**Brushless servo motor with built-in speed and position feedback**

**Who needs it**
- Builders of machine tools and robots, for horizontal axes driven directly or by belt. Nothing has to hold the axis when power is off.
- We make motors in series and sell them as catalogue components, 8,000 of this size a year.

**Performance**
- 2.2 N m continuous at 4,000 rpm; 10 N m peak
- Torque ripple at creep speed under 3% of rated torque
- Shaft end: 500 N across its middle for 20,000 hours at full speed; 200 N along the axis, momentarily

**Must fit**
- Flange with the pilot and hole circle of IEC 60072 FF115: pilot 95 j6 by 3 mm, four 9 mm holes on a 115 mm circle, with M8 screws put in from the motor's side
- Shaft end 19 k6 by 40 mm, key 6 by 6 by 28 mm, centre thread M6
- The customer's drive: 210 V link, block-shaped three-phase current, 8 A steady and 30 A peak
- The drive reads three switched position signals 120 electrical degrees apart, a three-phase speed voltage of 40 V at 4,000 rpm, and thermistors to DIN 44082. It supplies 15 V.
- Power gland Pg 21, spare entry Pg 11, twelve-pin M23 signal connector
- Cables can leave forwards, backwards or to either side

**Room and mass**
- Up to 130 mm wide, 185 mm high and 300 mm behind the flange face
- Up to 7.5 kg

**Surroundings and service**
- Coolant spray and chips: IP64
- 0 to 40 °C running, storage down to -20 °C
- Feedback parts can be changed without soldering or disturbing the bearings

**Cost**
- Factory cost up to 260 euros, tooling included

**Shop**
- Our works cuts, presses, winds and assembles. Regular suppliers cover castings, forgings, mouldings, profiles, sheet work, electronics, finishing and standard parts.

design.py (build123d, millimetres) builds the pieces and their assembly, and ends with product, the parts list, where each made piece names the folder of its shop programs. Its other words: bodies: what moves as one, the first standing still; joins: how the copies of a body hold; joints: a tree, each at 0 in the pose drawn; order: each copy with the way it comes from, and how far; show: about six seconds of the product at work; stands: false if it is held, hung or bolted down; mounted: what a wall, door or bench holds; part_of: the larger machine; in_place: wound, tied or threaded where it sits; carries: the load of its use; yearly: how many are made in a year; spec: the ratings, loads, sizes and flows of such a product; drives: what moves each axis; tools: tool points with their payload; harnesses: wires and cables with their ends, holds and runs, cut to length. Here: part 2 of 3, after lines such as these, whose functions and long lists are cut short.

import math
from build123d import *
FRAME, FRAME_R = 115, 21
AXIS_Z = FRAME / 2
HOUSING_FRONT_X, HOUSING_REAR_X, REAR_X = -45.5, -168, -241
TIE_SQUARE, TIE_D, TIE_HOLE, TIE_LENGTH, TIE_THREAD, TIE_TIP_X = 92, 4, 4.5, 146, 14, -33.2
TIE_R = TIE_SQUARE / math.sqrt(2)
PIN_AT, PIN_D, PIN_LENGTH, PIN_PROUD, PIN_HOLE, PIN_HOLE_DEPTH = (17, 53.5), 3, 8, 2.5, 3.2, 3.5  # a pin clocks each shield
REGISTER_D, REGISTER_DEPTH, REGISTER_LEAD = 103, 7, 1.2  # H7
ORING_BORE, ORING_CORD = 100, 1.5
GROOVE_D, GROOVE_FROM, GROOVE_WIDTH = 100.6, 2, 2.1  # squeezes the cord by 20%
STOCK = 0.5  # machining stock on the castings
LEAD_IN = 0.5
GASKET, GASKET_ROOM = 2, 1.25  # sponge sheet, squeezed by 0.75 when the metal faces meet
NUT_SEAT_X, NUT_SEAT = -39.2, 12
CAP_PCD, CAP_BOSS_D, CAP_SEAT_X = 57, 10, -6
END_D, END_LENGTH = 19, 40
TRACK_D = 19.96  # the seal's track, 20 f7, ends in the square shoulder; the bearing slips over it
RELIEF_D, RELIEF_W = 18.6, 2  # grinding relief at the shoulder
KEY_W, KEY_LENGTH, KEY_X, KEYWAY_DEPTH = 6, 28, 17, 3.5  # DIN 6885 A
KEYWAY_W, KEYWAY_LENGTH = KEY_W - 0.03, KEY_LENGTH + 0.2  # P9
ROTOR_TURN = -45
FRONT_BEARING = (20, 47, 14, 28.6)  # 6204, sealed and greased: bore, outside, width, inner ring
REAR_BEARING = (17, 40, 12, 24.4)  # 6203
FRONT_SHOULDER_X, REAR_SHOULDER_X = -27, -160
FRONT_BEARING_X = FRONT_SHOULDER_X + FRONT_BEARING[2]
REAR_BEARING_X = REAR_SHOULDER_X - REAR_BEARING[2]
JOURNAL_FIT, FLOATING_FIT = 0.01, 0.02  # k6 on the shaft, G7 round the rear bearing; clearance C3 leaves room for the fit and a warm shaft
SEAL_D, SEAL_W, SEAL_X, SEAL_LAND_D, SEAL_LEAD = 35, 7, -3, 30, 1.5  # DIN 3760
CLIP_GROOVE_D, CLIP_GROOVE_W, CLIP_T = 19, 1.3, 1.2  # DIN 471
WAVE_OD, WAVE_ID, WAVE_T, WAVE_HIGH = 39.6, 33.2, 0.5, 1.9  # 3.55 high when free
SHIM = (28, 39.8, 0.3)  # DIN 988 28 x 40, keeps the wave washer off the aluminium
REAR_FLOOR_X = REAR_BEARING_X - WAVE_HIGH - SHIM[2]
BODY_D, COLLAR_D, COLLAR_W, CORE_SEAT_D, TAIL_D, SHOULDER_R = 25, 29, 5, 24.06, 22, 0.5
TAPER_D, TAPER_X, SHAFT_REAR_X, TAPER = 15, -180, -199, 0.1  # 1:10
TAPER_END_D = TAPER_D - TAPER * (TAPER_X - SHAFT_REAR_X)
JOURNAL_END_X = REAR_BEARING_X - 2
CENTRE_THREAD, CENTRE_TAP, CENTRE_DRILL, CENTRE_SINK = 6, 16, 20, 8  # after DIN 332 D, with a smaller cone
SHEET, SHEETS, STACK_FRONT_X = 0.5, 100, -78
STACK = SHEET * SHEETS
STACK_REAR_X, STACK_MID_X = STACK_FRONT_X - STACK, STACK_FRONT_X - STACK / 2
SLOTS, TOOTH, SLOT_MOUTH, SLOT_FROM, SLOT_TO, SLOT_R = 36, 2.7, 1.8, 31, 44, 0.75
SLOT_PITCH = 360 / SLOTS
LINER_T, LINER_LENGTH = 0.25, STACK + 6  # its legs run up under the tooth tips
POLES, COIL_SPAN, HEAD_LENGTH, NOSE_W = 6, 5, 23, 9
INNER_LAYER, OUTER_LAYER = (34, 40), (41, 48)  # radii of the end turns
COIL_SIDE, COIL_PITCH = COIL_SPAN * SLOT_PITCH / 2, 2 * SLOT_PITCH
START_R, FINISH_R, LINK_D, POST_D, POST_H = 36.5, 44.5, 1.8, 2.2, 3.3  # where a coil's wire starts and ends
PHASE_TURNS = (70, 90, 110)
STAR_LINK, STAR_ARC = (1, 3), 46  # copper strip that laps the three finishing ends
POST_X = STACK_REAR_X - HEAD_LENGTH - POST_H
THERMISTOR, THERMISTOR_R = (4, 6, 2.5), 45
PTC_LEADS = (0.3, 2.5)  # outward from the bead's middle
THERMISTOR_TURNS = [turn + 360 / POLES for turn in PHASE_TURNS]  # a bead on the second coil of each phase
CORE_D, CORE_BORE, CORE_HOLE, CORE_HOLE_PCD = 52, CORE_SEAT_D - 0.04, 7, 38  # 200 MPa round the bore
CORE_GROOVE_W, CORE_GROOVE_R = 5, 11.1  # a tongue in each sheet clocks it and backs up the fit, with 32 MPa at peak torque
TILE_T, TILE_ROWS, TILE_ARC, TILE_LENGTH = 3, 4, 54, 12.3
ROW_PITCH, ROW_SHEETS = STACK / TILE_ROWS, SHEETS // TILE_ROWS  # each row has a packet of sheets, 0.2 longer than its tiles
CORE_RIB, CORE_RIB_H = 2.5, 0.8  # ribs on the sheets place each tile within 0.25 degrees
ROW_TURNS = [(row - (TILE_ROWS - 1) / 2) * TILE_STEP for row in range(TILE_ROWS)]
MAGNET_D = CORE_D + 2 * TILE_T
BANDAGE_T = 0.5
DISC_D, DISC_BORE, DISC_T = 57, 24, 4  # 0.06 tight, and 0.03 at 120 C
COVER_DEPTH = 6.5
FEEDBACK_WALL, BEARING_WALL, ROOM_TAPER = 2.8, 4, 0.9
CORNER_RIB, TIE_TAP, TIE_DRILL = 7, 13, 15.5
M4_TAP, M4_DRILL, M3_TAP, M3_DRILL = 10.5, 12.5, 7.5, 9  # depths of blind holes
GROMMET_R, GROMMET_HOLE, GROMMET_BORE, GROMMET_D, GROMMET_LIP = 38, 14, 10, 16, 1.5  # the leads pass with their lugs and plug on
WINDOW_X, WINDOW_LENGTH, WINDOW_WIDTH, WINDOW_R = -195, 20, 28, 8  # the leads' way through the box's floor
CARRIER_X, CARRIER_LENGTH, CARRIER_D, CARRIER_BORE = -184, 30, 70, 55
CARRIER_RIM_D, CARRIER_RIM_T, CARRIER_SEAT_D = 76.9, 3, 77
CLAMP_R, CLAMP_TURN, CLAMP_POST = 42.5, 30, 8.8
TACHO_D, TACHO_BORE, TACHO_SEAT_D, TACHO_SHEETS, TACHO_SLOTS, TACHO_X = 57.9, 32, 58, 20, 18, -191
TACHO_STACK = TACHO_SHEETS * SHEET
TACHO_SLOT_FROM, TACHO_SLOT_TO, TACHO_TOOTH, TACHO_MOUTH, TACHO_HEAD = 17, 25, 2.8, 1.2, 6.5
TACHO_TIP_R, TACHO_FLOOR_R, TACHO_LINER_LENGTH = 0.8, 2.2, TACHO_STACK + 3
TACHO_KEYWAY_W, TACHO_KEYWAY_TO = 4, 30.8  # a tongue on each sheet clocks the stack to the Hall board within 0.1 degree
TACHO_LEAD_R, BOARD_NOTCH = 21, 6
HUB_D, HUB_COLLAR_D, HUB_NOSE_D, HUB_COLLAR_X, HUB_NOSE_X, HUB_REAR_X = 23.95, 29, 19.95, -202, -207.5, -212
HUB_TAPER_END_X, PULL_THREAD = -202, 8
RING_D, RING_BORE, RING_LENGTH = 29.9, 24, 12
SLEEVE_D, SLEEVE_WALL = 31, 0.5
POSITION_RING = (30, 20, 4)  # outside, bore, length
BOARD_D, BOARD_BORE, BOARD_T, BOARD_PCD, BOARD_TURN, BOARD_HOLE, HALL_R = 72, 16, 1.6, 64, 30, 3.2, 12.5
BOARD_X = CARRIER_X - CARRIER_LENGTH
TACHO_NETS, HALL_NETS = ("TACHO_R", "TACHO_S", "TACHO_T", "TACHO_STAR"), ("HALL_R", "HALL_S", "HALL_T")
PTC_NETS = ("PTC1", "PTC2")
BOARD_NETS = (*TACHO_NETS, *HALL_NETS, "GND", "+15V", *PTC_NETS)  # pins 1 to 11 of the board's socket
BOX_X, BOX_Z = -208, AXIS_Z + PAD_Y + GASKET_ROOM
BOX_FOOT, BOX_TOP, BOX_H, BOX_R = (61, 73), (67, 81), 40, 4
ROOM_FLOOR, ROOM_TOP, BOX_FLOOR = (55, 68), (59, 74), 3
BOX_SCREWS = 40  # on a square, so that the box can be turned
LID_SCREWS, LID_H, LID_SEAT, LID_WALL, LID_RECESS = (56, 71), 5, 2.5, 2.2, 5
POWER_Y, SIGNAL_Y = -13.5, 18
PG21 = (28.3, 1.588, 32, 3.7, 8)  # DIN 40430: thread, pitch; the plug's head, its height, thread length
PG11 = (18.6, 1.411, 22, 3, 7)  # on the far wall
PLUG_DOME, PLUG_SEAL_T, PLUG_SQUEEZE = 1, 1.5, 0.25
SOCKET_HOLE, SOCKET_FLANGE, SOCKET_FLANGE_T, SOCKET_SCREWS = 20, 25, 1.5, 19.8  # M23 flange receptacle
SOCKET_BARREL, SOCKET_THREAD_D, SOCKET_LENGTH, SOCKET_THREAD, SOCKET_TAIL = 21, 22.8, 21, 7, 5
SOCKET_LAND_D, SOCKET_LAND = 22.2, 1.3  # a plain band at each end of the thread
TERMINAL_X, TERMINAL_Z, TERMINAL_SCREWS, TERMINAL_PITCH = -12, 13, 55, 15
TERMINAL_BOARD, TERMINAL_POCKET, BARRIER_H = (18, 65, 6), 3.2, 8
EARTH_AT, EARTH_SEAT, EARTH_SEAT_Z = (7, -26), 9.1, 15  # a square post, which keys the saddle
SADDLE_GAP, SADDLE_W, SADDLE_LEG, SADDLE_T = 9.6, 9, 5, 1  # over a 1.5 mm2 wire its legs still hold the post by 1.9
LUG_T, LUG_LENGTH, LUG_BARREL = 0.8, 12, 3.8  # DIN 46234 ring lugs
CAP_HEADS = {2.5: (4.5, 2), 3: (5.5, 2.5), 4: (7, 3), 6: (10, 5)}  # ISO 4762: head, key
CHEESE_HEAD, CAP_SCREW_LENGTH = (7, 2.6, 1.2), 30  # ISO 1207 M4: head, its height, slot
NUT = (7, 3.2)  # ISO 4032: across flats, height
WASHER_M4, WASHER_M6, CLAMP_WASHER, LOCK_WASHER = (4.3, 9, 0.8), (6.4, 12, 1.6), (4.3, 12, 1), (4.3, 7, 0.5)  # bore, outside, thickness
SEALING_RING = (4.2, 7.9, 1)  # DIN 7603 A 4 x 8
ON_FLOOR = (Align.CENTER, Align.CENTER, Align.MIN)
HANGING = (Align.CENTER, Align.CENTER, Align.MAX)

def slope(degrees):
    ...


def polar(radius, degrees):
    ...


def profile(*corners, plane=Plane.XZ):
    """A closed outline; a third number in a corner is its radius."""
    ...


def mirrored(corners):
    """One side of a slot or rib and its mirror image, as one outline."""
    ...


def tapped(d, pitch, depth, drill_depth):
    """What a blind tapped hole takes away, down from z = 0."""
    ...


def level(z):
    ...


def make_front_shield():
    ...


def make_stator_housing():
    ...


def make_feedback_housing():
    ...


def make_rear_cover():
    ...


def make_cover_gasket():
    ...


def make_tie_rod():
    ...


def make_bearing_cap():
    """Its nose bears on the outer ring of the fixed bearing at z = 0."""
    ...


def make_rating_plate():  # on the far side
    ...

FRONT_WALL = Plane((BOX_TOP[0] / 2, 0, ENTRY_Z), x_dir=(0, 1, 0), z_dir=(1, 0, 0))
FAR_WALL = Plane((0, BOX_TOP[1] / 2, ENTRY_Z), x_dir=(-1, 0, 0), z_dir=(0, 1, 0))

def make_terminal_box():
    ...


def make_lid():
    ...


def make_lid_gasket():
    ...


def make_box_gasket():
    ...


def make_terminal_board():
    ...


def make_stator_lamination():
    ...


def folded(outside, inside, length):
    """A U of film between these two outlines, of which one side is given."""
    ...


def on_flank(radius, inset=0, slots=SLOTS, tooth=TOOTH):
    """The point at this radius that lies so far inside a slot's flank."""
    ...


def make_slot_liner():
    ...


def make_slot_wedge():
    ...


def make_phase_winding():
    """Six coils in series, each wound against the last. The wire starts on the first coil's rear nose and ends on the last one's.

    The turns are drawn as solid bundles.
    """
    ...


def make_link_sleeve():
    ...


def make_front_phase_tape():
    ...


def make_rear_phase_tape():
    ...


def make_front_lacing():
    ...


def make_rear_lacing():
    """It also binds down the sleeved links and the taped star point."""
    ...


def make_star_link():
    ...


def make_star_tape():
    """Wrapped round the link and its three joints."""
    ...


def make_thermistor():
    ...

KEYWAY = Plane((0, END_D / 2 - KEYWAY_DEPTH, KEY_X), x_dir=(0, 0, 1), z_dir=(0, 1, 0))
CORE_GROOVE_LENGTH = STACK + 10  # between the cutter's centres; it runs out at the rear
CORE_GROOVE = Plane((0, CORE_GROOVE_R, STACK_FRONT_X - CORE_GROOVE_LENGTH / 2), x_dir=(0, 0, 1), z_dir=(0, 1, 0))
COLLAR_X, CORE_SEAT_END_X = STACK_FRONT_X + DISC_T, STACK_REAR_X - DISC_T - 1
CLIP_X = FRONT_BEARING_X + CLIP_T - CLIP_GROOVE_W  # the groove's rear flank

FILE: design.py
def shaft_outline(stock=0):
    """Corners of the shaft from the drive end to the rear; stock is left on the diameters that are ground."""
    end, front, rear = (d + JOURNAL_FIT + stock for d in (END_D, FRONT_BEARING[0], REAR_BEARING[0]))
    track, seat = TRACK_D + stock, CORE_SEAT_D + stock
    steps = [(END_D - 2, END_LENGTH), (end, END_LENGTH - 1), (end, 0), (track, 0),
             (track, CLIP_X + CLIP_GROOVE_W), (front, CLIP_X), (front, FRONT_SHOULDER_X, SHOULDER_R),
             (BODY_D, FRONT_SHOULDER_X), (BODY_D, COLLAR_X + COLLAR_W + 2), (COLLAR_D, COLLAR_X + COLLAR_W),
             (COLLAR_D, COLLAR_X), (seat, COLLAR_X, SHOULDER_R), (seat, CORE_SEAT_END_X), (TAIL_D, CORE_SEAT_END_X - 4), (TAIL_D, REAR_SHOULDER_X),
             (rear, REAR_SHOULDER_X, SHOULDER_R), (rear, JOURNAL_END_X), (TAPER_D, JOURNAL_END_X - 3), (TAPER_D, TAPER_X),
             (TAPER_END_D + TAPER * LEAD_IN, SHAFT_REAR_X + LEAD_IN), (TAPER_END_D - 2 * LEAD_IN, SHAFT_REAR_X)]
    return [(d / 2, *rest) for d, *rest in steps]


def make_shaft():
    with BuildPart() as shaft:
        revolve(profile((0, END_LENGTH), *shaft_outline(), (0, SHAFT_REAR_X)), Axis.Z)
        for start, root, width in ((0, RELIEF_D, RELIEF_W), (CLIP_X, CLIP_GROOVE_D, CLIP_GROOVE_W)):
            with BuildSketch(level(start)):
                Circle(BODY_D / 2)
                Circle(root / 2, mode=Mode.SUBTRACT)
            extrude(amount=width, mode=Mode.SUBTRACT)
        with BuildSketch(KEYWAY):
            SlotOverall(KEYWAY_LENGTH, KEYWAY_W)
        extrude(amount=KEY_W, mode=Mode.SUBTRACT)
        with BuildSketch(CORE_GROOVE):
            SlotCenterToCenter(CORE_GROOVE_LENGTH, CORE_GROOVE_W)
        extrude(amount=2, mode=Mode.SUBTRACT)
        # a tapped centre in each end
        with Locations(level(END_LENGTH), Plane.YX.offset(-SHAFT_REAR_X)):
            add(tapped(CENTRE_THREAD, 1, CENTRE_TAP, CENTRE_DRILL), mode=Mode.SUBTRACT)
            Cone(0, CENTRE_SINK / 2, CENTRE_SINK / 2 / slope(30), align=HANGING, mode=Mode.SUBTRACT)
    return shaft.part


def ring(outside, bore, length, bevel=0):
    with BuildPart() as piece:
        with BuildSketch():
            Circle(outside / 2)
            Circle(bore / 2, mode=Mode.SUBTRACT)
        extrude(amount=length)
        if bevel:
            chamfer(piece.edges().filter_by(GeomType.CIRCLE), bevel)
    return piece.part


def rotor_sheet(turn):
    """Its poles stand so far round from its tongue. Turned over, it serves the row that is stepped the other way."""
    with BuildPart() as lamination:
        with BuildSketch():
            Circle(CORE_D / 2)
            with PolarLocations(CORE_D / 2, POLES, turn + 180 / POLES):
                RectangleRounded(2 * CORE_RIB_H, CORE_RIB, 0.3)
            Circle(CORE_BORE / 2, mode=Mode.SUBTRACT)
            with Locations((0, CORE_GROOVE_R + 0.1)):
                Rectangle(CORE_GROOVE_W - 0.1, 2, align=(Align.CENTER, Align.MIN))
            with PolarLocations(CORE_HOLE_PCD / 2, POLES, turn):  # under the poles, where little flux runs
                Circle(CORE_HOLE / 2, mode=Mode.SUBTRACT)
        extrude(amount=SHEET)
    return lamination.part


def make_rotor_lamination():  # for the two middle rows
    return rotor_sheet(ROW_TURNS[2])


def make_outer_rotor_lamination():  # for the first and the last row
    return rotor_sheet(ROW_TURNS[3])


def make_balancing_disc():
    """The balancing cuts differ from rotor to rotor and are left off."""
    with BuildPart() as disc:
        add(ring(DISC_D, DISC_BORE, DISC_T))
        chamfer(disc.edges().group_by(Axis.Z)[-1], LEAD_IN)
    return disc.part


def make_magnet_tile():
    with BuildPart() as tile:
        with BuildSketch(Plane.XZ.rotated((0, 0, -TILE_ARC / 2))):
            with Locations((CORE_D / 2, 0)):
                Rectangle(TILE_T, TILE_LENGTH, align=Align.MIN)
        revolve(axis=Axis.Z, revolution_arc=TILE_ARC)
    return tile.part


def make_bandage():
    return ring(MAGNET_D + 2 * BANDAGE_T, MAGNET_D, STACK)


# ================================================================ feedback unit
def tacho_slot_side(inset=0):
    """One side of a slot, from its mouth to its floor, moved inward."""
    tip, floor = (on_flank(radius, inset, TACHO_SLOTS, TACHO_TOOTH) for radius in (TACHO_SLOT_FROM + inset, TACHO_SLOT_TO - inset))
    return [(tip[0], TACHO_MOUTH / 2), (*tip, TACHO_TIP_R - inset), (*floor, TACHO_FLOOR_R - inset)]


TACHO_SLOT = mirrored([(TACHO_BORE / 2 - 1, TACHO_MOUTH / 2), *tacho_slot_side()])


def make_tacho_lamination():
    with BuildPart() as lamination:
        with BuildSketch():
            Circle(TACHO_D / 2)
            with Locations((TACHO_KEYWAY_TO - 0.3, 0)):
                RectangleRounded(TACHO_KEYWAY_W, TACHO_KEYWAY_W - 0.1, 0.4, align=(Align.MAX, Align.CENTER))
            Circle(TACHO_BORE / 2, mode=Mode.SUBTRACT)
            with PolarLocations(0, TACHO_SLOTS):
                add(profile(*TACHO_SLOT, plane=Plane.XY), mode=Mode.SUBTRACT)
        extrude(amount=SHEET)
    return lamination.part


def make_tacho_liner():
    """Its lips turn in under the tooth tips, so that no wire meets the iron."""
    return folded(tacho_slot_side(), tacho_slot_side(LINER_T), TACHO_LINER_LENGTH)


def make_tacho_winding():
    """Three phases of fine wire in star, in coils that span three slots. Counted from the sheets' tongue,
    the first coils of R, S and T are centred on HALL_TURNS. The laced heads are drawn as rings.
    """
    bar, clear = mirrored(tacho_slot_side(LINER_T + 0.01)[1:]), TACHO_LINER_LENGTH / 2
    head = TACHO_STACK / 2 + TACHO_HEAD - clear
    with BuildPart() as winding:
        with BuildSketch():
            with PolarLocations(0, TACHO_SLOTS):
                add(profile(*bar, plane=Plane.XY))
        extrude(amount=clear + 2, both=True)
        with BuildSketch(Plane.XZ):
            with Locations(((TACHO_SLOT_FROM + TACHO_SLOT_TO) / 2, 0)), GridLocations(0, 2 * clear + head, 1, 2):
                RectangleRounded(TACHO_SLOT_TO - TACHO_SLOT_FROM + 0.5, head, 1.8)
        revolve(axis=Axis.Z)
    return winding.part


def make_tacho_carrier():
    """Its rim's front face lies on z = 0."""
    rim, body, seat, shoulder = CARRIER_RIM_D / 2, CARRIER_D / 2, TACHO_SEAT_D / 2, TACHO_X - CARRIER_X
    with BuildPart() as carrier:
        revolve(profile((CARRIER_BORE / 2, 0), (rim - LEAD_IN, 0), (rim, -LEAD_IN), (rim, -CARRIER_RIM_T), (body, -CARRIER_RIM_T), (body, LEAD_IN - CARRIER_LENGTH),
                        (body - LEAD_IN, -CARRIER_LENGTH), (seat + LEAD_IN, -CARRIER_LENGTH), (seat, LEAD_IN - CARRIER_LENGTH), (seat, shoulder), (CARRIER_BORE / 2, shoulder)), Axis.Z)
        Box(TACHO_KEYWAY_TO, TACHO_KEYWAY_W, CARRIER_LENGTH, align=(Align.MIN, Align.CENTER, Align.MAX), mode=Mode.SUBTRACT)
        with Locations((0, 0, -CARRIER_LENGTH)), PolarLocations(BOARD_PCD / 2, 3, BOARD_TURN), Locations(Plane.YX):
            add(tapped(3, 0.5, M3_TAP, M3_DRILL), mode=Mode.SUBTRACT)
    return carrier.part


def make_tacho_hub():
    """The wide end of its taper lies on z = 0; the thread behind the taper takes the puller."""
    collar, nose, rear, end = (x - TAPER_X for x in (HUB_COLLAR_X, HUB_NOSE_X, HUB_REAR_X, HUB_TAPER_END_X))
    with BuildPart() as hub:
        revolve(profile((TAPER_D / 2 + LEAD_IN, 0), (HUB_D / 2 - LEAD_IN, 0), (HUB_D / 2, -LEAD_IN), (HUB_D / 2, collar), (HUB_COLLAR_D / 2, collar), (HUB_COLLAR_D / 2, nose),
                        (HUB_NOSE_D / 2, nose), (HUB_NOSE_D / 2, rear + LEAD_IN), (HUB_NOSE_D / 2 - LEAD_IN, rear), (PULL_THREAD / 2, rear), (PULL_THREAD / 2, end),
                        ((TAPER_D + TAPER * end) / 2, end), ((TAPER_D - TAPER * LEAD_IN) / 2, -LEAD_IN)), Axis.Z)
    return hub.part


def make_tacho_magnet():
    return ring(RING_D, RING_BORE, RING_LENGTH)


def make_tacho_sleeve():
    return ring(SLEEVE_D, SLEEVE_D - 2 * SLEEVE_WALL, RING_LENGTH)


def make_position_magnet():
    return ring(*POSITION_RING)


def make_hall_board():
    with BuildPart() as board:
        with BuildSketch():
            Circle(BOARD_D / 2)
            Circle(BOARD_BORE / 2, mode=Mode.SUBTRACT)
            with PolarLocations(BOARD_PCD / 2, 3, BOARD_TURN):
                Circle(BOARD_HOLE / 2, mode=Mode.SUBTRACT)
            with Locations((-BOARD_D / 2, 0)):  # an open notch for the tachogenerator's leads, so that the board comes off without soldering
                SlotCenterToCenter(BOARD_D - 2 * TACHO_LEAD_R, BOARD_NOTCH, mode=Mode.SUBTRACT)
        extrude(amount=BOARD_T)
    return board.part


# ================================================================ standard parts
def shank(d, length):
    with BuildPart() as piece:
        Cylinder(d / 2, length, align=HANGING)
        chamfer(piece.edges().group_by(Axis.Z)[0], 0.12 * d)
    return piece.part


def hexagon(flats, height):
    corner, bevel = flats / math.sqrt(3) + 0.05, flats / 16
    with BuildPart() as piece:
        with BuildSketch():
            RegularPolygon(flats / 2, 6, major_radius=False)
        extrude(amount=height)
        revolve(profile((0, 0), (flats / 2 - 0.1, 0), (corner, bevel), (corner, height - bevel), (flats / 2 - 0.1, height), (0, height)), Axis.Z, mode=Mode.INTERSECT)
    return piece.part


def make_cap_screw(d, length):
    head, key = CAP_HEADS[d]
    with BuildPart() as screw:
        Cylinder(head / 2, d, align=ON_FLOOR)
        fillet(screw.edges().group_by(Axis.Z)[-1], d / 10)
        add(shank(d, length))
        with BuildSketch(level(d)):
            RegularPolygon(key / 2, 6, major_radius=False)
        extrude(amount=-0.55 * d, mode=Mode.SUBTRACT)
    return screw.part


def make_slotted_screw():
    head, height, slot = CHEESE_HEAD
    with BuildPart() as screw:
        Cylinder(head / 2, height, align=ON_FLOOR)
        fillet(screw.edges().group_by(Axis.Z)[-1], 0.6)
        add(shank(4, CAP_SCREW_LENGTH))
        with Locations((0, 0, height)):
            Box(head, slot, slot, align=HANGING, mode=Mode.SUBTRACT)
    return screw.part


def make_cover_screw():
    with BuildPart() as screw:
        add(shank(4, 14))
        Cone(2, 4.48, 2.48, align=HANGING)
        with BuildSketch():
            RegularPolygon(1.25, 6, major_radius=False)
        extrude(amount=-1.8, mode=Mode.SUBTRACT)
    return screw.part


def make_terminal_stud():
    with BuildPart() as stud:
        add(shank(4, 16))
        add(hexagon(NUT[0], 2.8))
    return stud.part


def make_nut():
    with BuildPart() as nut:
        add(hexagon(*NUT))
        Hole(2)
    return nut.part


def make_washer(bore, outside, thickness):
    return ring(outside, bore, thickness)


def make_ring_lug():
    with BuildPart() as lug:
        with BuildSketch():
            Circle(4)
            Rectangle(LUG_LENGTH - 4, 3, align=(Align.MIN, Align.CENTER))
            Circle(2.15, mode=Mode.SUBTRACT)
        extrude(amount=LUG_T)
        with BuildSketch(Plane.YZ.offset(LUG_LENGTH)):
            with Locations((0, LUG_BARREL / 2 + 0.1)):
                Circle(LUG_BARREL / 2)
                Circle(LUG_BARREL / 2 - LUG_T, mode=Mode.SUBTRACT)
        extrude(amount=-5)
    return lug.part


def make_earth_clamp():
    inside, outside = SADDLE_GAP / 2, SADDLE_GAP / 2 + SADDLE_T
    leg = [(inside, 0, 0.3), (inside, -SADDLE_LEG), (outside, -SADDLE_LEG), (outside, SADDLE_T, SADDLE_T + 0.3)]
    with BuildPart() as clamp:
        extrude(profile(*leg, *[(-u, *rest) for u, *rest in reversed(leg)]), amount=SADDLE_W / 2, both=True)
        Hole(2.15)
    return clamp.part


def make_inner_ring(bearing):
    bore, outside, width, land = bearing
    with BuildPart() as inner:
        add(ring(land, bore, width, 0.6))
        with Locations((0, 0, width / 2)):
            Torus((bore + outside) / 4, 0.145 * (outside - bore) + 0.01, mode=Mode.SUBTRACT)  # raceway
    return inner.part


def make_outer_ring(bearing):
    bore, outside, width, land = bearing
    with BuildPart() as outer:
        add(ring(outside, land + 0.1, width, 0.3))
        with Locations((0, 0, width / 2)):
            Torus((bore + outside) / 4, 0.145 * (outside - bore))  # the row of balls, drawn as one ring
        with Locations((0, 0, 0), (0, 0, width)):
            Cylinder((bore + outside - land) / 2 + 0.5, 0.6, mode=Mode.SUBTRACT)  # the seals lie back from the faces
    return outer.part


def make_shield_pin():
    return shank(PIN_D, PIN_LENGTH)  # its three raised grooves are left off


def make_key():
    with BuildPart() as key:
        with BuildSketch():
            SlotOverall(KEY_LENGTH, KEY_W)
        extrude(amount=KEY_W)
        chamfer(key.edges().filter_by(Plane.XY), 0.3)
    return key.part


def make_shaft_seal():
    r, room = FRONT_BEARING[0] / 2, (SEAL_D - FRONT_BEARING[0]) / 2
    case = [(0.93, 0), (1, 0.1), (1, 0.9), (0.93, 1), (0.76, 1), (0.72, 0.95), (0.72, 0.28)]
    lip = [(0.3, 0.28), (0.25, 0.42), (0.3, 0.56), (0.3, 0.76), (0.36, 0.8), (0.36, 0.88), (0.3, 0.95), (0.23, 0.95), (0, 0.72), (0.205, 0.28), (0.22, 0)]
    with BuildPart() as seal:
        revolve(profile(*[(r + a * room, b * SEAL_W) for a, b in case], *[(r + a * SEAL_W, b * SEAL_W) for a, b in lip]), Axis.Z)
        with Locations((0, 0, 0.66 * SEAL_W)):
            Torus(r + 0.34 * SEAL_W, 0.07 * SEAL_W)  # garter spring
    return seal.part


def make_circlip():
    inner, back, lug, gap = CLIP_GROOVE_D / 2, 2.6, 4, 3.6
    with BuildPart() as clip:
        with BuildSketch():
            with Locations((0, 0.2 * back)):
                Circle(inner + 0.8 * back)
            with Locations((0, -inner)):
                Rectangle(gap + 2 * lug, 2 * lug)
            Circle(inner + lug, mode=Mode.INTERSECT)
            Circle(inner, mode=Mode.SUBTRACT)
            Rectangle(gap, 2 * inner, align=(Align.CENTER, Align.MAX), mode=Mode.SUBTRACT)
            with Locations(polar(inner + lug / 2, -71), polar(inner + lug / 2, -109)):
                Circle(1, mode=Mode.SUBTRACT)
        extrude(amount=CLIP_T)
    return clip.part


def make_wave_washer():
    wave = (WAVE_HIGH - WAVE_T) / 2
    rims = [Edge.make_spline([(*polar(d / 2, turn), wave + polar(wave, 3 * turn)[0]) for turn in range(0, 360, 10)], periodic=True) for d in (WAVE_ID, WAVE_OD)]
    with BuildPart() as washer:
        extrude(Face.make_surface_from_curves(*rims), amount=WAVE_T, dir=(0, 0, 1))
    return washer.part


def make_o_ring():
    with BuildPart() as o_ring:
        Torus((GROOVE_D + REGISTER_D) / 4, ORING_CORD / 2)
    return o_ring.part


def make_grommet():
    bore, hole, rim, back = GROMMET_BORE / 2, GROMMET_HOLE / 2, GROMMET_D / 2, -BEARING_WALL - STOCK
    with BuildPart() as grommet:
        revolve(profile((bore, GROMMET_LIP, 1.4), (rim, GROMMET_LIP, 1), (rim, 0), (hole, 0), (hole, back), (rim, back),
                        (rim, back - GROMMET_LIP, 1), (bore, back - GROMMET_LIP, 1.4)), Axis.Z)
    return grommet.part


def make_entry_plug(size):
    thread, _, head, height, length = size
    dome = (head ** 2 / 4 + PLUG_DOME ** 2) / (2 * PLUG_DOME)
    with BuildPart() as plug:
        with BuildSketch(Plane.XZ):
            with BuildLine():
                crown = RadiusArc((0, height), (head / 2, height - PLUG_DOME), dome)
                Polyline(crown @ 1, (head / 2, 0), (thread / 2, 0), (thread / 2, 1 - length), (thread / 2 - 1, -length),
                         (thread / 2 - 3, -length), (thread / 2 - 3, -1), (0, -1), crown @ 0)
            make_face()
        revolve(axis=Axis.Z)
        fillet(plug.edges().filter_by(GeomType.CIRCLE).filter_by_position(Axis.Z, height - PLUG_DOME - 0.01, height - PLUG_DOME + 0.01), 0.5)
        with BuildSketch(level(height + 1)):
            Rectangle(2, 0.6 * head)  # screwdriver slot
        extrude(amount=-3, mode=Mode.SUBTRACT)
    return plug.part


def make_entry_seal(size):
    return ring(size[2], size[0], PLUG_SEAL_T)


SOCKET_PINS = [polar(6, 110 + 40 * k) for k in range(9)] + [polar(2.3, 90 + 120 * k) for k in range(3)]


def make_signal_receptacle():
    """M23 x 1 flange receptacle with twelve pins and a key; the flange's back lies on z = 0."""
    start, crest, land = SOCKET_LENGTH - SOCKET_LAND - SOCKET_THREAD, SOCKET_THREAD_D / 2, SOCKET_LAND_D / 2
    thread = [(crest - 0.55 * (k % 2 == 0), start + k / 2) for k in range(1, 2 * SOCKET_THREAD)]
    with BuildPart() as receptacle:
        with BuildSketch():
            RectangleRounded(SOCKET_FLANGE, SOCKET_FLANGE, 2.5)
            with GridLocations(SOCKET_SCREWS, SOCKET_SCREWS, 2, 2):
                Circle(1.35, mode=Mode.SUBTRACT)
        extrude(amount=SOCKET_FLANGE_T)
        revolve(profile((0, -SOCKET_TAIL), (SOCKET_HOLE / 2 - 0.15, -SOCKET_TAIL), (SOCKET_HOLE / 2 - 0.15, 0), (SOCKET_BARREL / 2 + 1.5, 0),
                        (SOCKET_BARREL / 2 + 1.5, SOCKET_FLANGE_T), (SOCKET_BARREL / 2, SOCKET_FLANGE_T, 1), (SOCKET_BARREL / 2, start - SOCKET_LAND - 0.5),
                        (land, start - SOCKET_LAND), (land, start), *thread, (land, start + SOCKET_THREAD), (land, SOCKET_LENGTH, 0.4),
                        (9.5, SOCKET_LENGTH), (9.5, 8), (0, 8)), Axis.Z)
        with BuildSketch(level(8)):
            with Locations(*SOCKET_PINS):
                Circle(0.5)
            with Locations((0, 9.2)):
                Rectangle(1.6, 1.6)
        extrude(amount=8)
    return receptacle.part


# ================================================================ places
def on_axis(x, turn=0, radius=0):
    """A place along the shaft, turned about it and moved out from it."""
    return Location(Plane((x, 0, AXIS_Z), x_dir=(0, 1, 0), z_dir=(1, 0, 0))) * Rot(0, 0, turn) * Pos(radius, 0, 0)


def on_rotor(x, turn=0):
    return on_axis(x, ROTOR_TURN + turn)


def in_box(x=0, y=0, z=0):
    return Pos(BOX_X + x, y, BOX_Z + z)


def corners(length, width):
    return [(u * length / 2, v * width / 2) for u, v in ((1, 1), (-1, 1), (-1, -1), (1, -1))]


BACKWARD = Rot(180, 0, 0)
DIAGONALS = range(45, 360, 90)
SLOT_TURNS = [(k + 0.5) * SLOT_PITCH for k in range(SLOTS)]
TILE_PLACES = [(STACK_FRONT_X - (row + 0.5) * ROW_PITCH - TILE_LENGTH / 2, 360 / POLES * pole + turn) for row, turn in enumerate(ROW_TURNS) for pole in range(POLES)]
# the sheets of the two front rows are turned over
ROTOR_SHEET_PLACES = [on_rotor(STACK_FRONT_X - k * SHEET) * (Rot(0, 180, 0) if k < SHEETS / 2 else Pos(0, 0, -SHEET)) for k in range(SHEETS)]
LINK_TURNS = [turn + k * 360 / POLES for turn in PHASE_TURNS for k in range(POLES - 1)]
HEAD_PLACE = on_axis(STACK_MID_X, PHASE_TURNS[0])
STAR_PLACE = on_axis(POST_X + STAR_LINK[1] / 2, PHASE_TURNS[1] - 360 / POLES - STAR_ARC / 2)
CLAMP_TURNS, BOARD_TURNS = range(CLAMP_TURN, 360, 120), range(BOARD_TURN, 360, 120)
STUD_Y = (TERMINAL_PITCH, 0, -TERMINAL_PITCH)  # U, V, W
TERMINAL_TOP = TERMINAL_Z + TERMINAL_BOARD[2]
LUG_Z = TERMINAL_TOP + NUT[1]
ORING_AT = GROOVE_FROM + GROOVE_WIDTH / 2
SQUEEZED = Pos(0, 0, (GASKET_ROOM - GASKET) / 2)  # a gasket is drawn as cut, reaching into both faces
EARTH_PLATE_Z = EARTH_SEAT_Z + LOCK_WASHER[2]  # a serrated washer bites into the post; the conductor lies on a tinned washer, under the saddle
SADDLE_Z = EARTH_PLATE_Z + WASHER_M4[2]
STUD_LOCK_Z = LUG_Z + LUG_T + WASHER_M4[2]
RECEPTACLE_PLACE = in_box() * Location(FRONT_WALL) * Pos(SIGNAL_Y, 0, 0)
POWER_ENTRY, SIDE_ENTRY = in_box() * Location(FRONT_WALL) * Pos(POWER_Y, 0, 0), in_box() * Location(FAR_WALL)
THERMISTOR_PLACES = [on_axis(STACK_REAR_X - HEAD_LENGTH + 0.5, turn, THERMISTOR_R) * Pos(0, NOSE_W / 2, 0) for turn in THERMISTOR_TURNS]
PLATE_PLACE = Pos((HOUSING_FRONT_X + HOUSING_REAR_X) / 2, FRAME / 2, AXIS_Z) * Rot(-90, 0, 0)

if __name__ == "__main__":
    stator_lamination, rotor_lamination, tacho_lamination = make_stator_lamination(), make_rotor_lamination(), make_tacho_lamination()
    outer_rotor_lamination, north_tile, south_tile = make_outer_rotor_lamination(), make_magnet_tile(), make_magnet_tile()
    liner, wedge, winding, link_sleeve, tacho_liner = make_slot_liner(), make_slot_wedge(), make_phase_winding(), make_link_sleeve(), make_tacho_liner()
    tie_rod, tie_nut, o_ring, cover_screw = make_tie_rod(), make_nut(), make_o_ring(), make_cover_screw()
    stud, stud_nut, stud_washer, clamp_washer = make_terminal_stud(), make_nut(), make_washer(*WASHER_M4), make_washer(*CLAMP_WASHER)
    lock_washer, slotted_screw, shield_pin = make_washer(*LOCK_WASHER), make_slotted_screw(), make_shield_pin()
    m4x8, m4x12, m3x8, m25x6 = (make_cap_screw(*size) for size in ((4, 8), (4, 12), (3, 8), (2.5, 6)))
    assembly = Compound(children=[
        on_axis(0) * make_front_shield(),  # Front shield-1
        on_axis(HOUSING_REAR_X) * make_stator_housing(),  # Stator housing-1
        on_axis(HOUSING_REAR_X) * make_feedback_housing(),  # Feedback housing-1
        on_axis(REAR_X) * make_rear_cover(),  # Rear cover-1
        on_axis(REAR_X + COVER_DEPTH - GASKET_ROOM) * SQUEEZED * make_cover_gasket(),  # Cover gasket-1
        *[on_axis(REAR_X, turn, TIE_R) * BACKWARD * cover_screw for turn in DIAGONALS],  # Cover screw
        *[on_axis(TIE_TIP_X, turn, TIE_R) * tie_rod for turn in DIAGONALS],  # Tie rod
        *[on_axis(NUT_SEAT_X, turn, TIE_R) * lock_washer for turn in DIAGONALS],  # Tie washer
        *[on_axis(NUT_SEAT_X + LOCK_WASHER[2], turn, TIE_R) * tie_nut for turn in DIAGONALS],  # Tie nut
        *[on_axis(x) * o_ring for x in (HOUSING_FRONT_X - ORING_AT, HOUSING_REAR_X + ORING_AT)],  # O-ring
        PLATE_PLACE * make_rating_plate(),  # Rating plate-1
        *[on_axis(STACK_FRONT_X - (k + 1) * SHEET) * stator_lamination for k in range(SHEETS)],  # Stator lamination
        *[place * shield_pin for place in (on_axis(HOUSING_FRONT_X + PIN_PROUD) * Pos(*PIN_AT), on_axis(HOUSING_REAR_X - PIN_PROUD) * Pos(*PIN_AT) * BACKWARD)],  # Shield pin
        *[on_axis(STACK_MID_X, turn) * liner for turn in SLOT_TURNS],  # Slot liner
        *[on_axis(STACK_MID_X, turn) * wedge for turn in SLOT_TURNS],  # Slot wedge
        *[on_axis(STACK_MID_X, turn) * winding for turn in PHASE_TURNS],  # Phase winding
        HEAD_PLACE * make_front_phase_tape(),  # Front phase tape-1
        HEAD_PLACE * make_rear_phase_tape(),  # Rear phase tape-1
        *[on_axis(STACK_MID_X, turn) * link_sleeve for turn in LINK_TURNS],  # Link sleeve
        STAR_PLACE * make_star_link(),  # Star link-1
        STAR_PLACE * make_star_tape(),  # Star tape-1
        *[place * make_thermistor() for place in THERMISTOR_PLACES],  # Thermistor
        HEAD_PLACE * make_front_lacing(),  # Front lacing-1
        HEAD_PLACE * BACKWARD * make_rear_lacing(),  # Rear lacing-1
        on_rotor(0) * make_shaft(),  # Shaft-1
        on_rotor(0) * Location(KEYWAY) * make_key(),  # Key-1
        *[on_rotor(x) * make_balancing_disc() for x in (STACK_FRONT_X, STACK_REAR_X - DISC_T)],  # Balancing disc
        *[place * rotor_lamination for place in ROTOR_SHEET_PLACES[ROW_SHEETS:-ROW_SHEETS]],  # Rotor lamination
        *[place * outer_rotor_lamination for place in ROTOR_SHEET_PLACES[:ROW_SHEETS] + ROTOR_SHEET_PLACES[-ROW_SHEETS:]],  # Outer rotor lamination
        *[on_rotor(x, turn) * north_tile for x, turn in TILE_PLACES[::2]],  # North magnet tile
        *[on_rotor(x, turn) * south_tile for x, turn in TILE_PLACES[1::2]],  # South magnet tile
        on_rotor(STACK_REAR_X) * make_bandage(),  # Bandage-1
        on_rotor(FRONT_SHOULDER_X) * make_inner_ring(FRONT_BEARING),  # Front bearing inner ring-1
        on_axis(FRONT_SHOULDER_X) * make_outer_ring(FRONT_BEARING),  # Front bearing outer ring-1
        on_rotor(REAR_BEARING_X) * make_inner_ring(REAR_BEARING),  # Rear bearing inner ring-1
        on_axis(REAR_BEARING_X) * make_outer_ring(REAR_BEARING),  # Rear bearing outer ring-1
        on_rotor(FRONT_BEARING_X) * make_circlip(),  # Circlip-1

        on_axis(FRONT_SHOULDER_X) * make_bearing_cap(),  # Bearing cap-1
        *[on_axis(CAP_SEAT_X, turn, CAP_PCD / 2) * make_washer(*SEALING_RING) for turn in range(0, 360, 90)],  # Sealing ring
        *[on_axis(CAP_SEAT_X + SEALING_RING[2], turn, CAP_PCD / 2) * slotted_screw for turn in range(0, 360, 90)],  # Cap screw
        on_axis(REAR_BEARING_X - WAVE_HIGH) * make_wave_washer(),  # Wave washer-1
        on_axis(REAR_FLOOR_X) * make_washer(*SHIM),  # Shim-1
        on_axis(SEAL_X - SEAL_W) * make_shaft_seal(),  # Shaft seal-1
        on_axis(HOUSING_REAR_X + STOCK, 90, GROMMET_R) * make_grommet(),  # Grommet-1
        on_rotor(TAPER_X) * make_tacho_hub(),  # Tacho hub-1
        on_rotor(HUB_COLLAR_X) * make_tacho_magnet(),  # Tacho magnet-1
        on_rotor(HUB_COLLAR_X) * make_tacho_sleeve(),  # Tacho sleeve-1
        on_rotor(HUB_NOSE_X) * BACKWARD * make_position_magnet(),  # Position magnet-1
        on_rotor(HUB_REAR_X) * BACKWARD * make_washer(*WASHER_M6),  # Hub washer-1
        on_rotor(HUB_REAR_X - WASHER_M6[2]) * BACKWARD * make_cap_screw(6, 25),  # Hub screw-1
        on_axis(CARRIER_X) * make_tacho_carrier(),  # Tacho carrier-1
        *[on_axis(TACHO_X - (k + 1) * SHEET) * tacho_lamination for k in range(TACHO_SHEETS)],  # Tacho lamination
        *[on_axis(TACHO_X - TACHO_STACK / 2, k * 360 / TACHO_SLOTS) * tacho_liner for k in range(TACHO_SLOTS)],  # Tacho liner
        on_axis(TACHO_X - TACHO_STACK / 2) * make_tacho_winding(),  # Tacho winding-1
        on_axis(BOARD_X - BOARD_T) * make_hall_board(),  # Hall board-1
        *[on_axis(BOARD_X - BOARD_T, turn, BOARD_PCD / 2) * BACKWARD * m3x8 for turn in BOARD_TURNS],  # Board screw
        *[on_axis(CARRIER_X - CARRIER_RIM_T, turn, CLAMP_R) * BACKWARD * clamp_washer for turn in CLAMP_TURNS],  # Clamp washer
        *[on_axis(CARRIER_X - CARRIER_RIM_T - CLAMP_WASHER[2], turn, CLAMP_R) * BACKWARD * m4x8 for turn in CLAMP_TURNS],  # Clamp screw
        in_box(z=-GASKET_ROOM) * SQUEEZED * make_box_gasket(),  # Box gasket-1
        in_box() * make_terminal_box(),  # Terminal box-1
        *[in_box(x, y, BOX_FLOOR) * lock_washer for x, y in corners(BOX_SCREWS, BOX_SCREWS)],  # Box washer
        *[in_box(x, y, BOX_FLOOR + LOCK_WASHER[2]) * m4x12 for x, y in corners(BOX_SCREWS, BOX_SCREWS)],  # Box screw
        in_box(TERMINAL_X, 0, TERMINAL_Z) * make_terminal_board(),  # Terminal board-1
        *[in_box(TERMINAL_X, side * TERMINAL_SCREWS / 2, TERMINAL_TOP) * m4x12 for side in (-1, 1)],  # Terminal board screw
        *[in_box(TERMINAL_X, y, TERMINAL_Z + TERMINAL_POCKET) * BACKWARD * stud for y in STUD_Y],  # Terminal stud
        *[in_box(TERMINAL_X, y, z) * stud_nut for z in (TERMINAL_TOP, STUD_LOCK_Z + LOCK_WASHER[2]) for y in STUD_Y],  # Terminal nut
        *[in_box(TERMINAL_X, y, LUG_Z) * make_ring_lug() for y in STUD_Y],  # Ring lug
        *[in_box(TERMINAL_X, y, LUG_Z + LUG_T) * stud_washer for y in STUD_Y],  # Terminal washer
        *[in_box(TERMINAL_X, y, STUD_LOCK_Z) * lock_washer for y in STUD_Y],  # Terminal lock washer
        *[in_box(*EARTH_AT, z) * lock_washer for z in (EARTH_SEAT_Z, SADDLE_Z + SADDLE_T)],  # Earth lock washer
        in_box(*EARTH_AT, EARTH_PLATE_Z) * make_washer(*WASHER_M4),  # Earth washer-1
        in_box(*EARTH_AT, SADDLE_Z) * Rot(0, 0, 90) * make_earth_clamp(),  # Earth clamp-1
        in_box(*EARTH_AT, SADDLE_Z + SADDLE_T + LOCK_WASHER[2]) * m4x12,  # Earth screw-1
        RECEPTACLE_PLACE * make_signal_receptacle(),  # Signal receptacle-1
        *[RECEPTACLE_PLACE * Pos(u, v, SOCKET_FLANGE_T) * m25x6 for u, v in corners(SOCKET_SCREWS, SOCKET_SCREWS)],  # Receptacle screw
        POWER_ENTRY * make_entry_seal(PG21),  # Power entry seal-1
        POWER_ENTRY * Pos(0, 0, PLUG_SEAL_T - PLUG_SQUEEZE) * make_entry_plug(PG21),  # Power entry plug-1
        SIDE_ENTRY * make_entry_seal(PG11),  # Side entry seal-1
        SIDE_ENTRY * Pos(0, 0, PLUG_SEAL_T - PLUG_SQUEEZE) * make_entry_plug(PG11),  # Side entry plug-1
        in_box(z=BOX_H) * SQUEEZED * make_lid_gasket(),  # Lid gasket-1
        in_box(z=BOX_H) * make_lid(),  # Lid-1
        *[in_box(x, y, BOX_H + LID_SEAT) * lock_washer for x, y in corners(*LID_SCREWS)],  # Lid washer
        *[in_box(x, y, BOX_H + LID_SEAT + LOCK_WASHER[2]) * m4x12 for x, y in corners(*LID_SCREWS)],  # Lid screw
    ])


# ================================================================ product
def copies(piece, count, first=1):
    return [f"{piece}-{k}" for k in range(first, first + count)]


def put(names, way, travel):
    return {"put": [names] if isinstance(names, str) else names, "from": list(way), "travel": travel}


def bonded(stack):
    """Laminations are baked together by their bonding varnish."""
    return [[a, b, "glue"] for a, b in zip(stack, stack[1:])]


def locked(screw, count, host):
    return [[name, host, "glue"] for name in copies(screw, count)]


def made(folder, material, finish, **more):
    return {"folder": folder, "material": material, "finish": finish, **more}


def bought(name, material, finish, grams, **more):
    return {"bought": name, "material": material, "finish": finish, "grams": grams, **more}


def thread(male, d, pitch, start, end):
    return {"male": male, "d": d, "pitch": pitch, "from": list(start), "to": list(end)}


FRONT, REAR, ABOVE, BELOW, FAR = (1, 0, 0), (-1, 0, 0), (0, 0, 1), (0, 0, -1), (0, 1, 0)
PAINT, BLACK, FILM = "#4c5558 paint", "blackened steel", "#e8e0c4 plastic"
SAFETY_WASHER = "serrated safety washer M4, 4.3 x 7 x 0.5"
STATOR_STACK, TACHO_CORE = copies("Stator lamination", SHEETS), copies("Tacho lamination", TACHO_SHEETS)
ROTOR_STACK = [*copies("Outer rotor lamination", ROW_SHEETS), *copies("Rotor lamination", 2 * ROW_SHEETS), *copies("Outer rotor lamination", ROW_SHEETS, ROW_SHEETS + 1)]
TILES = [f"{pole} magnet tile-{k + 1}" for k in range(len(TILE_PLACES) // 2) for pole in ("North", "South")]
LINERS, WEDGES, WINDINGS, BEADS = copies("Slot liner", SLOTS), copies("Slot wedge", SLOTS), copies("Phase winding", 3), copies("Thermistor", 3)
LINK_SLEEVES, TACHO_LINERS = copies("Link sleeve", len(LINK_TURNS)), copies("Tacho liner", TACHO_SLOTS)
PHASE_TAPES, LACINGS = ("Front phase tape-1", "Rear phase tape-1"), ("Front lacing-1", "Rear lacing-1")


def spot(place):
    return list(place.position)


def towards(start, end):
    return list((Vector(end) - Vector(start)).normalized())


def bead_lead(k, side):
    """One of the two leads of a phase's thermistor."""
    return {"on": BEADS[k], "by": "lead", "at": spot(THERMISTOR_PLACES[k] * Pos(PTC_LEADS[side], THERMISTOR[2] / 2, 0)), "out": REAR}


def on_stitch(turn):
    """Varnish sets a lead on a stitch of the rear lacing."""
    return {"by": "glue", "on": LACINGS[1], "at": spot(on_axis(POST_X - 1.7, turn, OUTER_LAYER[0])), "along": [0, *polar(1, turn - 90)]}


def solder_cups(numbers):
    pins = {str(n): spot(RECEPTACLE_PLACE * Pos(*SOCKET_PINS[n - 1], -SOCKET_TAIL)) for n in numbers}
    return {"on": "Signal receptacle-1", "by": "solder", "at": [sum(along) / len(pins) for along in zip(*pins.values())], "out": REAR, "pins": pins}


# Power: U, V and W come from the drive in the cabinet (210 V link, 7 A at standstill, 27 A peak) to three M4 studs, and earth to its own screw.
#   1.5 mm2 leads run on to the three phases, whose other ends meet on the star link. The drive also holds the fuses and the stop circuit; there is no brake.
#   Earth goes on from the box through its unpainted feet and rim, the serrated washers and the machined joint faces to every outer piece.
# Signals, on the M23 receptacle: 15 V, 50 mA from the drive on pins 4 and 5 feed the Hall board; its three outputs leave on 1 to 3,
#   the tachogenerator (40 V, a few mA) on 11, 12, 7 and 6, and the three thermistors in series on 9 and 10. Pin 8 is left for the cable's screen.
#   Tachogenerator, thermistors and receptacle each plug into the Hall board, so box, rear shield and feedback unit come off without soldering.
PHASES, PHASE_COLOURS = "UVW", ("black", "brown", "grey")
PTC_WIRE = "AWG26 PTFE white"
RECEPTACLE_PINS = (11, 12, 7, 6, 1, 2, 3, 5, 4, 9, 10)
SIGNAL_COLOURS = ("yellow", "green", "violet", "white", "orange", "pink", "grey", "blue", "red", "black", "brown")
LEAD_STARTS = [spot(on_axis(POST_X, turn, START_R)) for turn in PHASE_TURNS]
GATHER_AT, GROMMET_AT = (spot(on_axis(HOUSING_REAR_X + ahead, 90, START_R)) for ahead in (3, -BEARING_WALL / 2))
HARNESSES = [
    # the leads come with the stator, lugs and plug crimped on at the bench; they go through the grommet before rods and rotor are in the way,
    # and a bead of silicone sets them there
    {"name": "Winding leads", "after": "Rear lacing-1",
     "ends": {**{phase: {"on": winding, "by": "lead", "at": at, "out": towards(at, GATHER_AT)} for phase, winding, at in zip(PHASES, WINDINGS, LEAD_STARTS)},
              **{f"stud {phase}": {"on": f"Terminal stud-{k}", "drawn": f"Ring lug-{k}", "by": "ring M4", "after": f"Ring lug-{k}",
                                   "at": spot(in_box(TERMINAL_X + LUG_LENGTH, y, LUG_Z + LUG_BARREL / 2)), "out": FRONT}
                 for k, (phase, y) in enumerate(zip(PHASES, STUD_Y), 1)},
              "ptc U": bead_lead(0, 0), "ptc W": bead_lead(2, 1),
              "ptc plug": {"board": "Hall board-1", "ref": "J3", "after": "Clamp screw-1"}},
     "holds": {"far stitch": on_stitch(THERMISTOR_TURNS[2] - COIL_PITCH / 2), "near stitch": on_stitch(THERMISTOR_TURNS[0] - COIL_PITCH / 2),
               "gather": {"at": GATHER_AT, "along": REAR},
               "wall": {"by": "glue", "on": "Grommet-1", "at": GROMMET_AT, "along": REAR, "after": "@housed stator"},
               "fork": {"at": spot(in_box(WINDOW_X - BOX_X + 4, -3, -8)), "along": [-0.6, 0, 1]},
              # the length that a box facing backwards needs bows up in front of the terminals
              **{f"bow {phase}": {"at": spot(in_box(18, 0.75 * y, LUG_Z + 6)), "along": REAR} for phase, y in zip(PHASES, STUD_Y)}},
     "runs": [["U", 18, "gather"], ["V", 11, "gather"], ["W", 18, "gather"],
              ["ptc W", 18, "far stitch", 31, "near stitch"], ["ptc U", 17, "near stitch"], ["near stitch", 26, "gather"],
              {"via": ["gather", 5, "wall", 29, "fork"], "cover": "white sleeve"},
              ["fork", 45, "bow U", 21, "stud U"], ["fork", 42, "bow V", 20, "stud V"], ["fork", 44, "bow W", 21, "stud W"], ["fork", 55, "ptc plug"]],
     "wires": [*[[phase, f"{phase}.1", f"stud {phase}.1", f"1.5 mm2 PTFE {colour}", 7] for phase, colour in zip(PHASES, PHASE_COLOURS)],
               *[[net, f"ptc {phase}.1", f"ptc plug.{k}", PTC_WIRE, 0.002] for k, (net, phase) in enumerate(zip(PTC_NETS, "UW"), 1)]]},
    *[{"name": f"Thermistor link {pair}", "after": "Rear lacing-1", "ends": {"out": bead_lead(k, 1), "in": bead_lead(k + 1, 0)},
       "runs": [["out", 22, "in"]], "wires": [[f"PTC_{pair}", "out.1", "in.1", PTC_WIRE, 0.002]]} for k, pair in enumerate(("UV", "VW"))],
    {"name": "Tacho leads", "after": "Board screw-1",
     "ends": {"tacho": {"on": "Tacho winding-1", "by": "lead", "at": spot(on_axis(TACHO_X - TACHO_STACK - TACHO_HEAD, 180, TACHO_LEAD_R)), "out": REAR, "row": ABOVE, "pitch": 1},
              "plug": {"board": "Hall board-1", "ref": "J2"}},
     "runs": [["tacho", 36, spot(on_axis(BOARD_X - 8, 180, TACHO_LEAD_R)), "plug"]],
     "wires": [[net, f"tacho.{k}", f"plug.{k}", f"AWG28 PTFE {colour}", 0.01] for k, (net, colour) in enumerate(zip(TACHO_NETS, SIGNAL_COLOURS), 1)]},
    # soldered to the loose receptacle at the bench; its plug goes endwise through the receptacle's hole and down to the board
    {"name": "Feedback", "after": "Signal receptacle-1",
     "ends": {"plug": {"board": "Hall board-1", "ref": "J1", "after": "Receptacle screw-1"}, "cups": solder_cups(RECEPTACLE_PINS)},
     "runs": [["plug", 72, spot(in_box(WINDOW_X - BOX_X - 3, 7, -2)), "cups"]],
     "wires": [[net, f"plug.{k}", f"cups.{pin}", f"AWG26 PTFE {colour}", 0.05] for k, (net, pin, colour) in enumerate(zip(BOARD_NETS, RECEPTACLE_PINS, SIGNAL_COLOURS), 1)]},
]

product = {
    "name": "Permanent-magnet servo motor, 115 mm frame",
    "yearly": 8000,
    "pieces": {
        "Front shield": made("front_shield", "aluminium A380", PAINT),
        "Stator housing": made("stator_housing", "aluminium 6063-T6", PAINT),
        "Feedback housing": made("feedback_housing", "aluminium A380", PAINT,
                                 threads=[thread(False, TIE_D, 0.7, (x, y, 0), (x, y, -TIE_TAP)) for x, y in corners(TIE_SQUARE, TIE_SQUARE)]),
        "Rear cover": made("rear_cover", "aluminium A380", PAINT),
        "Terminal box": made("terminal_box", "aluminium A380", PAINT),
        "Lid": made("lid", "aluminium A380", PAINT),
        "Cover gasket": made("cover_gasket", "foam", "black rubber"),
        "Box gasket": made("box_gasket", "foam", "black rubber"),
        "Lid gasket": made("lid_gasket", "foam", "black rubber"),
        # class 10.9: the hot housing doubles the 2 kN of preload, to 460 MPa
        "Tie rod": made("tie_rod", "bolt steel 23MnB4", "zinc steel",
                        threads=[thread(True, TIE_D, 0.7, (0, 0, z), (0, 0, z - TIE_THREAD)) for z in (0, TIE_THREAD - TIE_LENGTH)]),
        "Rating plate": made("rating_plate", "aluminium 1050-H14", "aluminium"),
        "Bearing cap": made("bearing_cap", "aluminium 6061-T6", "aluminium"),
        "Stator lamination": made("stator_lamination", "electrical steel M400-50A", "steel"),
        "Slot liner": made("slot_liner", "PPSU", FILM),
        "Slot wedge": made("slot_wedge", "PPSU", FILM),
        "Tacho liner": made("tacho_liner", "PPSU", FILM),
        "Star link": made("star_link", "copper", "copper"),
        "Shaft": made("shaft", "steel C45", "bright steel"),
        "Rotor lamination": made("rotor_lamination", "electrical steel M400-50A", "steel"),
        "Outer rotor lamination": made("outer_rotor_lamination", "electrical steel M400-50A", "steel"),
        "Balancing disc": made("balancing_disc", "aluminium 6061-T6", "aluminium"),
        "Tacho hub": made("tacho_hub", "free-cutting steel 11SMnPb30", "bright steel"),
        "Tacho sleeve": made("tacho_sleeve", "stainless steel 304", "stainless steel"),
        "Tacho carrier": made("tacho_carrier", "aluminium 6061-T6", "aluminium"),
        "Tacho lamination": made("tacho_lamination", "electrical steel M400-50A", "steel"),
        "Hall board": made("hall_board", "FR4", "green plastic"),
        "Terminal board": made("terminal_board", "bakelite", "#3a2418 plastic"),
        "Phase winding": bought("enamelled copper wire 2 x 0.85 mm, class F, 24 m, wound in place: 96 turns, 0.37 ohm, 210 V 7 A", "copper", "copper", 243),
        "Tacho winding": bought("enamelled copper wire 0.315 mm, class F, 80 m, wound in place: three phases of 360 turns in star, 40 V at 4000 rpm", "copper", "copper", 55),
        "Bandage": bought("glass-fibre banding tape with resin, 10 x 0.25 mm, wound in place in two layers", "glass fibre", "#c9c49a plastic", 9),
        **{f"{end} phase tape": bought("aramid paper tape 16 x 0.25 mm, class H, wound in place between the coils", "aramid paper", FILM, 2) for end in ("Front", "Rear")},
        **{f"{end} lacing": bought("glass-fibre lacing cord 2 x 0.4 mm, class H, tied in place", "glass fibre", "white plastic", 2) for end in ("Front", "Rear")},
        "Link sleeve": bought("silicone-coated glass sleeving 1.8 x 0.3 mm, class H, cut to 40 mm", "silicone", "white plastic", 0.1),
        "Star tape": bought("glass cloth tape 9 x 0.15 mm, class H, wound in place in two layers", "glass fibre", "white plastic", 0.3),
        "Thermistor": bought("PTC thermistor bead, 145 C, with two leads; three in series to DIN 44082", "ceramic", "blue plastic", 0.2),
        **{f"{pole} magnet tile": bought(f"arc magnet Sm2Co17, R29 x R26 x {TILE_LENGTH}, {TILE_ARC} degrees, magnetised radially, {pole.lower()} pole outside{mark}",
                                         "samarium cobalt", "nickel", 8) for pole, mark in (("North", ", marked with a dot"), ("South", ""))},
        "Tacho magnet": bought("ring magnet 29.9 x 24 x 12, bonded SmCo, six poles on the rim", "samarium cobalt", "dark grey plastic", 20),
        "Position magnet": bought("ring magnet 30 x 20 x 4, ferrite, six poles on one face", "ferrite", "dark grey plastic", 8),
        "Front bearing inner ring": {"bought": "BEARING 6204-2RS C3", "material": "steel", "finish": "steel"},
        "Front bearing outer ring": {"bought": "BEARING 6204-2RS C3", "material": "steel", "finish": "steel"},
        "Rear bearing inner ring": {"bought": "BEARING 6203-2RS C3", "material": "steel", "finish": "steel"},
        "Rear bearing outer ring": {"bought": "BEARING 6203-2RS C3", "material": "steel", "finish": "steel"},
        "Key": bought("parallel key DIN6885 A 6 x 6 x 28, steel C45", "steel C45", "bright steel", 7.5),
        "Shield pin": bought("grooved pin ISO 8740 3 x 8, steel", "steel", "bright steel", 0.4),
        "Sealing ring": bought("flat sealing ring DIN 7603 4 x 8 x 1, copper, for M4", "copper", "copper", 0.3),
        "Circlip": bought("shaft circlip DIN 471 20 x 1.2, groove 19 x 1.3", "spring steel", "blackened spring steel", 1.3),
        "Wave washer": bought("wave spring washer for bearing 6203, 39.6 x 33.2 x 0.5, 70 N", "spring steel", "bright steel", 1.4, flexible=True),
        "Shim": bought("shim ring DIN 988 28 x 40 x 0.3, steel", "steel", "bright steel", 1.5),
        "Shaft seal": bought("rotary shaft seal 20 x 35 x 7, type A, FKM", "rubber FKM", "black rubber", 10),  # lip outward; its rubber case is 0.2 over the drawn size
        "O-ring": {"bought": f"ORING {ORING_BORE}x{ORING_CORD}", "material": "rubber FKM"},
        "Grommet": bought("silicone grommet for a 14 mm hole, 14 x 10, 4.5 mm panel", "silicone", "black rubber", 0.9),
        "Signal receptacle": bought("M23 flange receptacle, 12 pins with solder cups, sealed flange, 160 V 7 A", "brass", "nickel", 32),
        "Power entry plug": bought("blanking plug Pg21", "PA6", "#d9d2b4 plastic", 6, threads=[thread(True, *PG21[:2], (0, 0, 0), (0, 0, -PG21[4]))]),
        "Side entry plug": bought("blanking plug Pg11", "PA6", "#4c5558 plastic", 2, threads=[thread(True, *PG11[:2], (0, 0, 0), (0, 0, -PG11[4]))]),
        "Power entry seal": bought("flat sealing ring for Pg21, 28.3 x 32 x 1.5, NBR", "rubber NBR", "black rubber", 0.3),
        "Side entry seal": bought("flat sealing ring for Pg11, 18.6 x 22 x 1.5, NBR", "rubber NBR", "black rubber", 0.2),
        "Earth clamp": bought("earth clamping saddle DIN 46282 for M4", "steel", "zinc steel", 1),
        **{name: bought(SAFETY_WASHER, "spring steel", BLACK, 0.1) for name in ("Box washer", "Lid washer", "Terminal lock washer", "Earth lock washer")},
        # tie washers, tie nuts and receptacle screws are bought plated and painted over after assembly
        "Tie washer": bought(SAFETY_WASHER, "spring steel", PAINT, 0.1),
        "Tie nut": {"bought": "ISO4032 M4", "finish": PAINT},
        "Cover screw": {"bought": "ISO10642 M4x14", "finish": BLACK},
        "Cap screw": bought(f"slotted cheese head screw ISO 1207 M4 x {CAP_SCREW_LENGTH}, class 8.8", "steel", "zinc steel", 3,
                            threads=[thread(True, 4, 0.7, (0, 0, 0), (0, 0, -CAP_SCREW_LENGTH))]),
        "Hub screw": {"bought": "ISO4762 M6x25"},
        "Hub washer": {"bought": "ISO7089 M6"},
        "Board screw": {"bought": "ISO4762 M3x8"},
        "Clamp screw": {"bought": "ISO4762 M4x8"},
        "Clamp washer": bought("large or penny washer ISO7093 M4, 12 x 1, zinc steel", "steel", "zinc steel", 0.8),
        "Box screw": {"bought": "ISO4762 M4x12"},
        "Terminal board screw": {"bought": "ISO4762 M4x12"},
        "Terminal stud": {"bought": "ISO4017 M4x16", "material": "brass", "finish": "brass"},
        "Ring lug": bought("ring terminal DIN 46234, M4, 1.5 mm2, bare", "copper", "tin", 0.7),
        "Terminal nut": {"bought": "ISO4032 M4", "material": "brass", "finish": "brass"},
        "Terminal washer": {"bought": "ISO7089 M4", "material": "brass", "finish": "brass"},
        "Earth washer": {"bought": "ISO7089 M4", "finish": "tin"},
        "Earth screw": {"bought": "ISO4762 M4x12"},
        "Receptacle screw": {"bought": "ISO4762 M2.5x6", "finish": PAINT},
        "Lid screw": {"bought": "ISO4762 M4x12", "finish": BLACK},
    },
    "bodies": {
        "frame": ["Front shield-1"],
        "rotor": ["Shaft-1", "Key-1", *copies("Balancing disc", 2), *ROTOR_STACK, *TILES, "Bandage-1", "Front bearing inner ring-1", "Rear bearing inner ring-1", "Circlip-1",
                  "Tacho hub-1", "Tacho magnet-1", "Tacho sleeve-1", "Position magnet-1", "Hub washer-1", "Hub screw-1"],
    },
